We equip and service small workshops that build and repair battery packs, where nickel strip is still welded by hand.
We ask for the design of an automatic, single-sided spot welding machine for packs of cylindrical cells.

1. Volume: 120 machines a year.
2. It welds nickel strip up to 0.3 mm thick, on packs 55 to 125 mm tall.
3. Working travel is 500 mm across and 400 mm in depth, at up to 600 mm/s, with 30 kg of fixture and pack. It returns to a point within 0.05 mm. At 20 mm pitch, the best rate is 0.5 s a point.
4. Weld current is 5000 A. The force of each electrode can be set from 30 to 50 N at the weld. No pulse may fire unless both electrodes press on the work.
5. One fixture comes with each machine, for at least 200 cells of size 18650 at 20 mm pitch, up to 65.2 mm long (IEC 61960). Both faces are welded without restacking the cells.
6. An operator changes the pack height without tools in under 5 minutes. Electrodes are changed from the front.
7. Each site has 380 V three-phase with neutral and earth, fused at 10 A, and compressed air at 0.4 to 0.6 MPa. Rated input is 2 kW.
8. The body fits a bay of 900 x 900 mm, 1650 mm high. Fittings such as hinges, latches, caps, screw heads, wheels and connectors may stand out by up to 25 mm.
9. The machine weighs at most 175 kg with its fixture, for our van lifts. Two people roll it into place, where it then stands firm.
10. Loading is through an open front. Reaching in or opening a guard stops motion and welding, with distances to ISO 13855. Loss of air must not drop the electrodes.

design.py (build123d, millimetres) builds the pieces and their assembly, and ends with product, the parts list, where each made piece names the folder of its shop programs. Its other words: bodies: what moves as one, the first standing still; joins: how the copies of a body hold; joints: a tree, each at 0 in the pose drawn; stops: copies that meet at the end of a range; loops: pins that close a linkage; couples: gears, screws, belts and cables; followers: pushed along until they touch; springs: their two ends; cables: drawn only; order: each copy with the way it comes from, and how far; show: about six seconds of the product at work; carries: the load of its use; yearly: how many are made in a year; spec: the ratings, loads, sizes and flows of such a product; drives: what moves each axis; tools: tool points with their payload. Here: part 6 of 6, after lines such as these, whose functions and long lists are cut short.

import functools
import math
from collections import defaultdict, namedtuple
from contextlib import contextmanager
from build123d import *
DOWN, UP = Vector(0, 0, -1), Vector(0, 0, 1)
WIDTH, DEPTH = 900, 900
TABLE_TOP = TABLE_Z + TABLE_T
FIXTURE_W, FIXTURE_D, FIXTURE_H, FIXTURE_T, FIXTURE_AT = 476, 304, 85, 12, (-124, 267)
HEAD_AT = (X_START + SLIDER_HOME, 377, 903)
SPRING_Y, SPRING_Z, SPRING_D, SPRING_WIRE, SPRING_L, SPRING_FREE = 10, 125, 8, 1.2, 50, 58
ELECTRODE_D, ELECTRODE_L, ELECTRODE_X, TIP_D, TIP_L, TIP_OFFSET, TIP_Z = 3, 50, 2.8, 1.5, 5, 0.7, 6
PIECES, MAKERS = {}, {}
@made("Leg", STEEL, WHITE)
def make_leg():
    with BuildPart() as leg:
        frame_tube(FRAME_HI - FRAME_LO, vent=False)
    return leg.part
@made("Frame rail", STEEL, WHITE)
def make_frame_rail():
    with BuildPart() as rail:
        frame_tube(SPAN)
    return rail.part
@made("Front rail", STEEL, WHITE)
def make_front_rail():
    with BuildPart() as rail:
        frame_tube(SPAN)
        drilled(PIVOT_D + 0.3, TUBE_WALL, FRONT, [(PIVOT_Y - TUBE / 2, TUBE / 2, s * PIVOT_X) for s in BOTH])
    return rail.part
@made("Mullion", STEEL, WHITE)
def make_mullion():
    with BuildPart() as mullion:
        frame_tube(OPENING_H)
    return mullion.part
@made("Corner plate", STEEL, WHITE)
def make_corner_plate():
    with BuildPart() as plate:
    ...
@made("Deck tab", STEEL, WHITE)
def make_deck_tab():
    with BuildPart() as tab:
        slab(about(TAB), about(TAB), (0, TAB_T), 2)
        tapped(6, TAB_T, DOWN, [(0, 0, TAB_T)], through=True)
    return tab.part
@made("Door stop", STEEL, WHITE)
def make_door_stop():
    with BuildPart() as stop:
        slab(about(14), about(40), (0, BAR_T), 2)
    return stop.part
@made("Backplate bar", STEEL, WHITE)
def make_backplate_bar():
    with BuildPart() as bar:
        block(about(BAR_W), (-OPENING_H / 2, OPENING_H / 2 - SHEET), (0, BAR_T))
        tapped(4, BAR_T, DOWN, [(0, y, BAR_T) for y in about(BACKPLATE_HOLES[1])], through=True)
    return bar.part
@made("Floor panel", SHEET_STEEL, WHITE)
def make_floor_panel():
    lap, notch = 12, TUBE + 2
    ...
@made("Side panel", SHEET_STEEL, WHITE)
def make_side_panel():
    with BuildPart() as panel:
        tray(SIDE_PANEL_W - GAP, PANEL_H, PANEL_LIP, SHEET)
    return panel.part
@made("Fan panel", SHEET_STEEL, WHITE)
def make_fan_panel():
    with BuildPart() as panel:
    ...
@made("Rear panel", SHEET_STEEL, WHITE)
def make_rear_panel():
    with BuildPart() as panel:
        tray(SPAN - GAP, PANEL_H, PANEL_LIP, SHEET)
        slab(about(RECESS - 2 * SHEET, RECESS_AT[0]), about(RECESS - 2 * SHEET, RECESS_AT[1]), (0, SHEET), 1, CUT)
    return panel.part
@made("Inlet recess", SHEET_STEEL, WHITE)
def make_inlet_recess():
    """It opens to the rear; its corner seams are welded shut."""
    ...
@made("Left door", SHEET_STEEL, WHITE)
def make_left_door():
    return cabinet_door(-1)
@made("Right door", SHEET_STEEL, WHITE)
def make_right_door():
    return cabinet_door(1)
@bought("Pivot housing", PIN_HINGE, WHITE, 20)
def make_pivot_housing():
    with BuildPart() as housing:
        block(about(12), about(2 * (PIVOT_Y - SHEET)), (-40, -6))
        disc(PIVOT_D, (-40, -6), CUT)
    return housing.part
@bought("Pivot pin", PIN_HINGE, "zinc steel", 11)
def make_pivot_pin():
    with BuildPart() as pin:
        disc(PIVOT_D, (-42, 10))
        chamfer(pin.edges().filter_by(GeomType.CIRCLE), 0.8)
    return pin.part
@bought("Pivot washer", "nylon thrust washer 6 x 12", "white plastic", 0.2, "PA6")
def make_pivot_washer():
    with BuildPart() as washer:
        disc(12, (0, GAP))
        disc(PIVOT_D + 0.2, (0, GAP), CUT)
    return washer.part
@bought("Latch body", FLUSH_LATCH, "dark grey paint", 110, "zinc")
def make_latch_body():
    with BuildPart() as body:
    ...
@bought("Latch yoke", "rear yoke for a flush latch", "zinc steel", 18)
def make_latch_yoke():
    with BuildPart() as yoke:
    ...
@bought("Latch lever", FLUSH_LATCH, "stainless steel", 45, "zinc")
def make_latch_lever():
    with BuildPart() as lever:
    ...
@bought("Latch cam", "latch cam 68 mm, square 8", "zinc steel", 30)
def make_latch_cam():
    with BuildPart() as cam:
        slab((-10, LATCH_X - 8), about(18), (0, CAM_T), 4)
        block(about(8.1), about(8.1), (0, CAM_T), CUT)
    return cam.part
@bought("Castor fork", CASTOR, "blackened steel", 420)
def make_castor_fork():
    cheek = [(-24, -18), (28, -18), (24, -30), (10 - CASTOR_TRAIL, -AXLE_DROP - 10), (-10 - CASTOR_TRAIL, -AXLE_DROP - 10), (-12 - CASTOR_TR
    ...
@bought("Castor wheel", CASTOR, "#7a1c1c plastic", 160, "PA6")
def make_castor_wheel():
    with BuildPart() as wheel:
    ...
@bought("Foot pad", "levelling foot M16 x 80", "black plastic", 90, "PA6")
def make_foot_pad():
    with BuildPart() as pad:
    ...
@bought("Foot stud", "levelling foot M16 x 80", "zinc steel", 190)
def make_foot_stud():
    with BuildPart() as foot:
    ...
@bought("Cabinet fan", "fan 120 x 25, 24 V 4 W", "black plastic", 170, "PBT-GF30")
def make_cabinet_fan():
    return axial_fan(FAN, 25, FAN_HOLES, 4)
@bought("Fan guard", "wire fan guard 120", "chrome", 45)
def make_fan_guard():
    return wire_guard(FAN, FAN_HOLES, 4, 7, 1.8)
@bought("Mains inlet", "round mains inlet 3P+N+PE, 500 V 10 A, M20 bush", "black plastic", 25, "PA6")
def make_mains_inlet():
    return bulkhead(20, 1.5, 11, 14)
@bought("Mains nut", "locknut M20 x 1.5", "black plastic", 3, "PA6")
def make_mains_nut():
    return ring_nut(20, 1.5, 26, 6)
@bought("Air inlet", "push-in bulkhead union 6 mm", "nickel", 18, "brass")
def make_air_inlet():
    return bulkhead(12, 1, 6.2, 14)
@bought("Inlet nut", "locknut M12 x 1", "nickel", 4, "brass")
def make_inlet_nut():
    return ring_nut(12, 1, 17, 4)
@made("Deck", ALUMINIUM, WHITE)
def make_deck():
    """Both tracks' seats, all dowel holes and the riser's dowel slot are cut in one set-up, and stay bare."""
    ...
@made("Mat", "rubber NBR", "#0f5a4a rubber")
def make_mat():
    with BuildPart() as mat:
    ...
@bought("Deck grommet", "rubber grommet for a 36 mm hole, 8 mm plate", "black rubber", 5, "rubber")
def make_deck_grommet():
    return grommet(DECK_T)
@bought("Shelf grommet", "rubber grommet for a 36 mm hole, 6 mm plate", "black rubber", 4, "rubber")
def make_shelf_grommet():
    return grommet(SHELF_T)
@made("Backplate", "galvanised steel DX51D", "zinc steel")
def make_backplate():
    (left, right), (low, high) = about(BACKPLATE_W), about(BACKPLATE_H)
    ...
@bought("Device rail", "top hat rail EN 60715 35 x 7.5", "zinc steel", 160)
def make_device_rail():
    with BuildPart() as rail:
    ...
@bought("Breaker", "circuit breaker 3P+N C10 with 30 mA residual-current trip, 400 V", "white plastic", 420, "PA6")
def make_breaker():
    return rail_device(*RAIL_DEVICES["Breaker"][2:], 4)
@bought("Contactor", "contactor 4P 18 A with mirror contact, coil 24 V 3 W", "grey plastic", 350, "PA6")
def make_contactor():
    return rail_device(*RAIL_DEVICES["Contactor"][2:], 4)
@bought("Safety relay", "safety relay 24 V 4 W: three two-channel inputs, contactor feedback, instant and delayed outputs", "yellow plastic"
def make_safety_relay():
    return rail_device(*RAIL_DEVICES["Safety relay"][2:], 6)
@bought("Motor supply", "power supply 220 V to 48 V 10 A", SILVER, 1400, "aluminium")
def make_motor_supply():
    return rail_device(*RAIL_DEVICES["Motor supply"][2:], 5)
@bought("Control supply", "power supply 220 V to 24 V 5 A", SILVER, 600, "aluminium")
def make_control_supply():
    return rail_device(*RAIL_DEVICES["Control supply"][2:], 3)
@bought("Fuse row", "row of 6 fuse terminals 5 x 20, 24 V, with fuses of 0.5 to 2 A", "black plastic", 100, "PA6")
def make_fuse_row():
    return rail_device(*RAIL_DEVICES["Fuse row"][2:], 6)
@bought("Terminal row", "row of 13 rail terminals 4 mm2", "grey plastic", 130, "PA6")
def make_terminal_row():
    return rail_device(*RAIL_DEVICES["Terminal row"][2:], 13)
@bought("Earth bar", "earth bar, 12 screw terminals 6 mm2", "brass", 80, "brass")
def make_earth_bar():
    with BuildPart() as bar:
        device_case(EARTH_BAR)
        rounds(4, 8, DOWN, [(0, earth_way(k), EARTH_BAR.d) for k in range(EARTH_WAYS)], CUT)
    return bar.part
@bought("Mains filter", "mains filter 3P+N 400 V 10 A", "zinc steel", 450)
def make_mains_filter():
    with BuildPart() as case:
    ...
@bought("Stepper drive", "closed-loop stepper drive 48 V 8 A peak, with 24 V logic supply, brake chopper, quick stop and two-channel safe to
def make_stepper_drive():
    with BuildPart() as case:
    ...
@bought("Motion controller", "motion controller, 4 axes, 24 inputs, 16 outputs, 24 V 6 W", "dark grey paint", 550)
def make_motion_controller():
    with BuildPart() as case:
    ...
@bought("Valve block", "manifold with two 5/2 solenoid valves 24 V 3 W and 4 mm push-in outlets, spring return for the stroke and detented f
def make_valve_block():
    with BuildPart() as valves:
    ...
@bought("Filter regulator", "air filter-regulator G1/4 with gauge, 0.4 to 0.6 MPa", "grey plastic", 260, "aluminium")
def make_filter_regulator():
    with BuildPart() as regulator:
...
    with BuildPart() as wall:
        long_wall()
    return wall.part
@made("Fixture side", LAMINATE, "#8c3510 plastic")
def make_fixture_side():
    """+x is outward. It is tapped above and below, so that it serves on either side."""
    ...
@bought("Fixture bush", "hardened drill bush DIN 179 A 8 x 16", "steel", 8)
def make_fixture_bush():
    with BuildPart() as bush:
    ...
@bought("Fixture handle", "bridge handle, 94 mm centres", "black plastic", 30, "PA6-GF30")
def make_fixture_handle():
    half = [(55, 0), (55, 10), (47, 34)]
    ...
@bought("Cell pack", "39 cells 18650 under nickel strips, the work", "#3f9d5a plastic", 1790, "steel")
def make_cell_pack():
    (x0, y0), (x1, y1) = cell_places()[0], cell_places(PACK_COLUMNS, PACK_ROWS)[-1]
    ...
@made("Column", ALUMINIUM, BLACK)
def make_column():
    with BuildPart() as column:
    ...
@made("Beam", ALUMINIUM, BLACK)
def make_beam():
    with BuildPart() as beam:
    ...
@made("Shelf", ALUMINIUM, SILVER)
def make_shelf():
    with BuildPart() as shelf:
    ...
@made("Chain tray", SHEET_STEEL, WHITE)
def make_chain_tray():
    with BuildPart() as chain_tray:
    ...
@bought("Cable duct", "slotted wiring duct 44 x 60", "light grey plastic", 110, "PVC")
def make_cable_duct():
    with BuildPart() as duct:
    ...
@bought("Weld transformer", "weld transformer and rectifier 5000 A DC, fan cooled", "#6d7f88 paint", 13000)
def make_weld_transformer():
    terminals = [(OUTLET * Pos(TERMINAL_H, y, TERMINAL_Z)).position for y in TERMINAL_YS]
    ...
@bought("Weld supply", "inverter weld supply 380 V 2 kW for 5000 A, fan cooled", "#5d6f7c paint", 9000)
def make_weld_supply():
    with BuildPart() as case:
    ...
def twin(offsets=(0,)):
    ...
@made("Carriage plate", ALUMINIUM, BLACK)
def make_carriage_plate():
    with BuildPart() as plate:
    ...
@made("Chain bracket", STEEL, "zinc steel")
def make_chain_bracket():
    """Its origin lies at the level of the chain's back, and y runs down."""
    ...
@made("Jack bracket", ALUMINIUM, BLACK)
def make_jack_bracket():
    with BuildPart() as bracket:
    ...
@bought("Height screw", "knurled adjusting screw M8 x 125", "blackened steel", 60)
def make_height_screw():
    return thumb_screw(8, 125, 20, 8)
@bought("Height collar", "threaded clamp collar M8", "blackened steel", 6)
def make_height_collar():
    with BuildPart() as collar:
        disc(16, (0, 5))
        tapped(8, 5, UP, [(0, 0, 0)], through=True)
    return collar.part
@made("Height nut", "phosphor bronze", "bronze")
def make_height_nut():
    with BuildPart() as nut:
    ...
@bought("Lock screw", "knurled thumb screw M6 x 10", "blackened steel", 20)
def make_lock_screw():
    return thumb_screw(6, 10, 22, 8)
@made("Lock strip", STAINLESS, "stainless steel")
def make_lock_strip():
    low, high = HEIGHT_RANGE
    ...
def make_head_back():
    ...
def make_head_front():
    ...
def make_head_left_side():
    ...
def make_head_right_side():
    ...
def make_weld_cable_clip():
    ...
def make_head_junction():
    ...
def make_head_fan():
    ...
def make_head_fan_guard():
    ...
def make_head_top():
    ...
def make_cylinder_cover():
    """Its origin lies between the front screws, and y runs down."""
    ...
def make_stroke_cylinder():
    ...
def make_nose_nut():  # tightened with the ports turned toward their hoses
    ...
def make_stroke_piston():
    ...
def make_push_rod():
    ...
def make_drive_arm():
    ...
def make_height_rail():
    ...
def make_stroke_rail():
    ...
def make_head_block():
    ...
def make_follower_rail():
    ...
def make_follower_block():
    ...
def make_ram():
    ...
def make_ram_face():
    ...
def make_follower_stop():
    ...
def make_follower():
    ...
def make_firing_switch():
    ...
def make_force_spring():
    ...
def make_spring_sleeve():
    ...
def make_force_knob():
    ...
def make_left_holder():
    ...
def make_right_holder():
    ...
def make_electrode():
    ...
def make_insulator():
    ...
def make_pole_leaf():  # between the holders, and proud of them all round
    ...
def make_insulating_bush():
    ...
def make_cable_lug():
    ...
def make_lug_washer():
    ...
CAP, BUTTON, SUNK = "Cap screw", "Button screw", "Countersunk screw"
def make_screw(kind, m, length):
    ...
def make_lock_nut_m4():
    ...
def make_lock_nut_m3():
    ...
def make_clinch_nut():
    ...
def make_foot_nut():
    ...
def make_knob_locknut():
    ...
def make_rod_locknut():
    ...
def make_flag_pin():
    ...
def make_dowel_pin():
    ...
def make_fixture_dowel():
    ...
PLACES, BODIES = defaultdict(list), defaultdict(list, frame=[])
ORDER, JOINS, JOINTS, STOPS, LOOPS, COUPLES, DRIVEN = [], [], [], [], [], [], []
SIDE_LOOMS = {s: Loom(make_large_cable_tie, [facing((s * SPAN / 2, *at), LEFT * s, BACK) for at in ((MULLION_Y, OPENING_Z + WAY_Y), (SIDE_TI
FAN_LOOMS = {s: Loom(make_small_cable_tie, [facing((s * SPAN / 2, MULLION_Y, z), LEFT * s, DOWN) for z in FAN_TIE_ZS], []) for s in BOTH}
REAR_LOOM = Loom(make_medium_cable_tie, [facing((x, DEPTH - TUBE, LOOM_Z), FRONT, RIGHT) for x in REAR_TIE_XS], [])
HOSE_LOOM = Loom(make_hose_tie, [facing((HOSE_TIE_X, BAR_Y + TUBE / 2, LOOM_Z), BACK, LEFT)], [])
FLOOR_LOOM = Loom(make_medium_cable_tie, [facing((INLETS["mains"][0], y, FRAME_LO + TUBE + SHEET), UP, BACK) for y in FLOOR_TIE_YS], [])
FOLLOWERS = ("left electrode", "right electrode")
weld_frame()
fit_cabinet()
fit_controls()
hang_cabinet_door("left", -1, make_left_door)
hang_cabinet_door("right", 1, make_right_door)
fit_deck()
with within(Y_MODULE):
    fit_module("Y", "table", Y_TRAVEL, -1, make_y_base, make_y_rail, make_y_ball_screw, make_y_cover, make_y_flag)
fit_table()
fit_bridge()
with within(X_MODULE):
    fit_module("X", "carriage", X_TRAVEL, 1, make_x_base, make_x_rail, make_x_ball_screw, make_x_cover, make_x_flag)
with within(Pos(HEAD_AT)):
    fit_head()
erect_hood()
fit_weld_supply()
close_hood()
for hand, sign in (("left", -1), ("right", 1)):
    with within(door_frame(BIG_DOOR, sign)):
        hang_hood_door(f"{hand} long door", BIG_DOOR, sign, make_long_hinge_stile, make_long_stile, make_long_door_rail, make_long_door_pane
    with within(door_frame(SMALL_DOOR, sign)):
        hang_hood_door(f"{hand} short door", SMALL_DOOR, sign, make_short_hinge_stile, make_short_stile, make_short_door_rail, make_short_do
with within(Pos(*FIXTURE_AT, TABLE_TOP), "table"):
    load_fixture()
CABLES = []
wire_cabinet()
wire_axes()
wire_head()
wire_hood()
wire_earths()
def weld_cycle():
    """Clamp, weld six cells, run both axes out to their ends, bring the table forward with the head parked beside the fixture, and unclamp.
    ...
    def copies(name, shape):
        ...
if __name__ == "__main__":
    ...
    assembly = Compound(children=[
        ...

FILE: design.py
        *copies("Head back", make_head_back()),  # Head back
        *copies("Head front", make_head_front()),  # Head front
        *copies("Head left side", make_head_left_side()),  # Head left side
        *copies("Head right side", make_head_right_side()),  # Head right side
        *copies("Weld cable clip", make_weld_cable_clip()),  # Weld cable clip
        *copies("Head junction", make_head_junction()),  # Head junction
        *copies("Head fan", make_head_fan()),  # Head fan
        *copies("Head fan guard", make_head_fan_guard()),  # Head fan guard
        *copies("Head top", make_head_top()),  # Head top
        *copies("Cylinder cover", make_cylinder_cover()),  # Cylinder cover
        *copies("Stroke cylinder", make_stroke_cylinder()),  # Stroke cylinder
        *copies("Nose nut", make_nose_nut()),  # Nose nut
        *copies("Stroke piston", make_stroke_piston()),  # Stroke piston
        *copies("Push rod", make_push_rod()),  # Push rod
        *copies("Drive arm", make_drive_arm()),  # Drive arm
        *copies("Height rail", make_height_rail()),  # Height rail
        *copies("Stroke rail", make_stroke_rail()),  # Stroke rail
        *copies("Head block", make_head_block()),  # Head block
        *copies("Follower rail", make_follower_rail()),  # Follower rail
        *copies("Follower block", make_follower_block()),  # Follower block
        *copies("Ram", make_ram()),  # Ram
        *copies("Ram face", make_ram_face()),  # Ram face
        *copies("Follower stop", make_follower_stop()),  # Follower stop
        *copies("Follower", make_follower()),  # Follower
        *copies("Firing switch", make_firing_switch()),  # Firing switch
        *copies("Force spring", make_force_spring()),  # Force spring
        *copies("Spring sleeve", make_spring_sleeve()),  # Spring sleeve
        *copies("Force knob", make_force_knob()),  # Force knob
        *copies("Left holder", make_left_holder()),  # Left holder
        *copies("Right holder", make_right_holder()),  # Right holder
        *copies("Electrode", make_electrode()),  # Electrode
        *copies("Insulator", make_insulator()),  # Insulator
        *copies("Pole leaf", make_pole_leaf()),  # Pole leaf
        *copies("Insulating bush", make_insulating_bush()),  # Insulating bush
        *copies("Cable lug", make_cable_lug()),  # Cable lug
        *copies("Lug washer", make_lug_washer()),  # Lug washer
        *copies("Lock nut M4", make_lock_nut_m4()),  # Lock nut M4
        *copies("Lock nut M3", make_lock_nut_m3()),  # Lock nut M3
        *copies("Clinch nut", make_clinch_nut()),  # Clinch nut
        *copies("Foot nut", make_foot_nut()),  # Foot nut
        *copies("Knob locknut", make_knob_locknut()),  # Knob locknut
        *copies("Rod locknut", make_rod_locknut()),  # Rod locknut
        *copies("Flag pin", make_flag_pin()),  # Flag pin
        *copies("Dowel pin", make_dowel_pin()),  # Dowel pin

        *copies("Fixture dowel", make_fixture_dowel()),  # Fixture dowel
        *copies("Button screw M3x6", make_screw(BUTTON, 3, 6)),  # Button screw M3x6
        *copies("Button screw M3x8", make_screw(BUTTON, 3, 8)),  # Button screw M3x8
        *copies("Button screw M3x10", make_screw(BUTTON, 3, 10)),  # Button screw M3x10
        *copies("Button screw M3x16", make_screw(BUTTON, 3, 16)),  # Button screw M3x16
        *copies("Button screw M3x25", make_screw(BUTTON, 3, 25)),  # Button screw M3x25
        *copies("Button screw M4x6", make_screw(BUTTON, 4, 6)),  # Button screw M4x6
        *copies("Button screw M4x8", make_screw(BUTTON, 4, 8)),  # Button screw M4x8
        *copies("Button screw M4x10", make_screw(BUTTON, 4, 10)),  # Button screw M4x10
        *copies("Button screw M4x12", make_screw(BUTTON, 4, 12)),  # Button screw M4x12
        *copies("Button screw M4x16", make_screw(BUTTON, 4, 16)),  # Button screw M4x16
        *copies("Button screw M4x35", make_screw(BUTTON, 4, 35)),  # Button screw M4x35
        *copies("Button screw M5x10", make_screw(BUTTON, 5, 10)),  # Button screw M5x10
        *copies("Button screw M5x12", make_screw(BUTTON, 5, 12)),  # Button screw M5x12
        *copies("Button screw M5x16", make_screw(BUTTON, 5, 16)),  # Button screw M5x16
        *copies("Button screw M5x20", make_screw(BUTTON, 5, 20)),  # Button screw M5x20
        *copies("Button screw M6x12", make_screw(BUTTON, 6, 12)),  # Button screw M6x12
        *copies("Button screw M8x12", make_screw(BUTTON, 8, 12)),  # Button screw M8x12
        *copies("Button screw M8x20", make_screw(BUTTON, 8, 20)),  # Button screw M8x20
        *copies("Cap screw M2x8", make_screw(CAP, 2, 8)),  # Cap screw M2x8
        *copies("Cap screw M3x6", make_screw(CAP, 3, 6)),  # Cap screw M3x6
        *copies("Cap screw M3x8", make_screw(CAP, 3, 8)),  # Cap screw M3x8
        *copies("Cap screw M3x10", make_screw(CAP, 3, 10)),  # Cap screw M3x10
        *copies("Cap screw M3x12", make_screw(CAP, 3, 12)),  # Cap screw M3x12
        *copies("Cap screw M3x16", make_screw(CAP, 3, 16)),  # Cap screw M3x16
        *copies("Cap screw M3x25", make_screw(CAP, 3, 25)),  # Cap screw M3x25
        *copies("Cap screw M4x14", make_screw(CAP, 4, 14)),  # Cap screw M4x14
        *copies("Cap screw M4x16", make_screw(CAP, 4, 16)),  # Cap screw M4x16
        *copies("Cap screw M4x30", make_screw(CAP, 4, 30)),  # Cap screw M4x30
        *copies("Cap screw M4x35", make_screw(CAP, 4, 35)),  # Cap screw M4x35
        *copies("Cap screw M4x45", make_screw(CAP, 4, 45)),  # Cap screw M4x45
        *copies("Cap screw M5x16", make_screw(CAP, 5, 16)),  # Cap screw M5x16
        *copies("Cap screw M5x20", make_screw(CAP, 5, 20)),  # Cap screw M5x20
        *copies("Cap screw M5x25", make_screw(CAP, 5, 25)),  # Cap screw M5x25
        *copies("Cap screw M5x30", make_screw(CAP, 5, 30)),  # Cap screw M5x30
        *copies("Cap screw M5x45", make_screw(CAP, 5, 45)),  # Cap screw M5x45
        *copies("Cap screw M6x20", make_screw(CAP, 6, 20)),  # Cap screw M6x20
        *copies("Cap screw M6x30", make_screw(CAP, 6, 30)),  # Cap screw M6x30
        *copies("Cap screw M8x16", make_screw(CAP, 8, 16)),  # Cap screw M8x16
        *copies("Cap screw M8x25", make_screw(CAP, 8, 25)),  # Cap screw M8x25
        *copies("Countersunk screw M4x10", make_screw(SUNK, 4, 10)),  # Countersunk screw M4x10
        *copies("Countersunk screw M4x20", make_screw(SUNK, 4, 20)),  # Countersunk screw M4x20
        *copies("Countersunk screw M4x25", make_screw(SUNK, 4, 25)),  # Countersunk screw M4x25
        *copies("Countersunk screw M4x40", make_screw(SUNK, 4, 40)),  # Countersunk screw M4x40
        *copies("Countersunk screw M5x12", make_screw(SUNK, 5, 12)),  # Countersunk screw M5x12
        *copies("Countersunk screw M5x20", make_screw(SUNK, 5, 20)),  # Countersunk screw M5x20
        *copies("Countersunk screw M6x16", make_screw(SUNK, 6, 16)),  # Countersunk screw M6x16
    ])

product = {
    "name": "Single-sided CNC spot welder for battery packs",
    "yearly": 120,

    "pieces": PIECES,
    "bodies": BODIES,
    "joins": JOINS,
    "joints": JOINTS,
    "stops": STOPS,
    "loops": LOOPS,
    "couples": COUPLES,
    "drives": DRIVEN,  # X and Y ramp at 2 m/s2: about 140 N on Y with 30 kg, screw, rotor and friction
    "followers": [{"joint": name, "between": [f"Electrode-{k}", "Cell pack-1"], "toward": -1} for k, name in enumerate(FOLLOWERS, 1)],
    "springs": [{"copy": f"Force spring-{k}", "from": [name, Vector(HEAD_AT) + (x, SPRING_Y, SPRING_Z)], "to": ["ram", Vector(HEAD_AT) + (x, SPRING_Y, SPRING_Z + SPRING_L)]}
                for k, (name, x) in enumerate(zip(FOLLOWERS, twin()), 1)],
    "tools": [{"on": "Table-1", "at": [*FIXTURE_AT, TABLE_TOP], "payload_kg": 30}, {"on": "Ram-1", "at": Vector(HEAD_AT) + UP * TIP_Z, "payload_kg": 0}],
    # Rails: 380 V 3P+N+PE, 10 A, from the inlet through breaker (30 mA) and filter; behind two contactors in series it feeds the weld supply (2 kW, held by the controller to a mean of 1.25 kW) and the motor supply.
    #   48 V 10 A from the motor supply to both drives. 24 V 5 A from the control supply, ahead of the contactors, through six fuses: controller with
    #   touchscreen and sensors 2 A; safety relay with guards, coils and valves 2 A; drives' logic 1 A; head cable 0.5 A; cabinet fans and lamp 1 A; interlock board 0.5 A.
    #   5000 A pulses of a few volts from the transformer, by two 50 mm2 cables to the holders. Air at 0.4 to 0.6 MPa through the regulator to the valves.
    # X and Y motors (5 A) and their encoders: a drive each (8 A), by a motor cable and an encoder cable. The motors brake; on the logic supply the drives keep count through every stop.
    # Limit and home sensors, buttons, selectors and the weld supply's alarm: controller inputs. Touchscreen and weld schedules: the controller's two serial ports.
    # Head cable: terminal row to the junction box, for head fan, reed switch (a controller input) and firing switches (the interlock board, which fires the weld supply).
    # Valves: controller outputs; the clamp closes only while start and the right selector are both held. Cabinet fans and lamp: the terminal row.
    # Light curtain, door switches and emergency stop: a two-channel input each of the safety relay. Any of them cuts the interlock board and the valves (the head rises,
    #   the clamp stays shut) and has the drives brake at peak force, X in 0.04 s and Y in 0.07 s; safe torque off follows at 0.15 s (stop category 1).
    #   Only the emergency stop then drops both contactors, whose mirror contacts the relay checks before a reset; loading and open doors leave the supplies on.
    # In the cabinet the leads lie in the backplate's ducts and in tied looms. Mains and 48 V run in sheathed cables; motor, encoder and serial cables are screened.
    "cables": CABLES,
    "order": ORDER,
    "show": weld_cycle(),
    "carries": [{"on": ["Table-1"], "newtons": 300}],
    "spec": {"size": [WIDTH, DEPTH, 1650], "grams": 175000, "volts": 380, "watts": 2000},
}
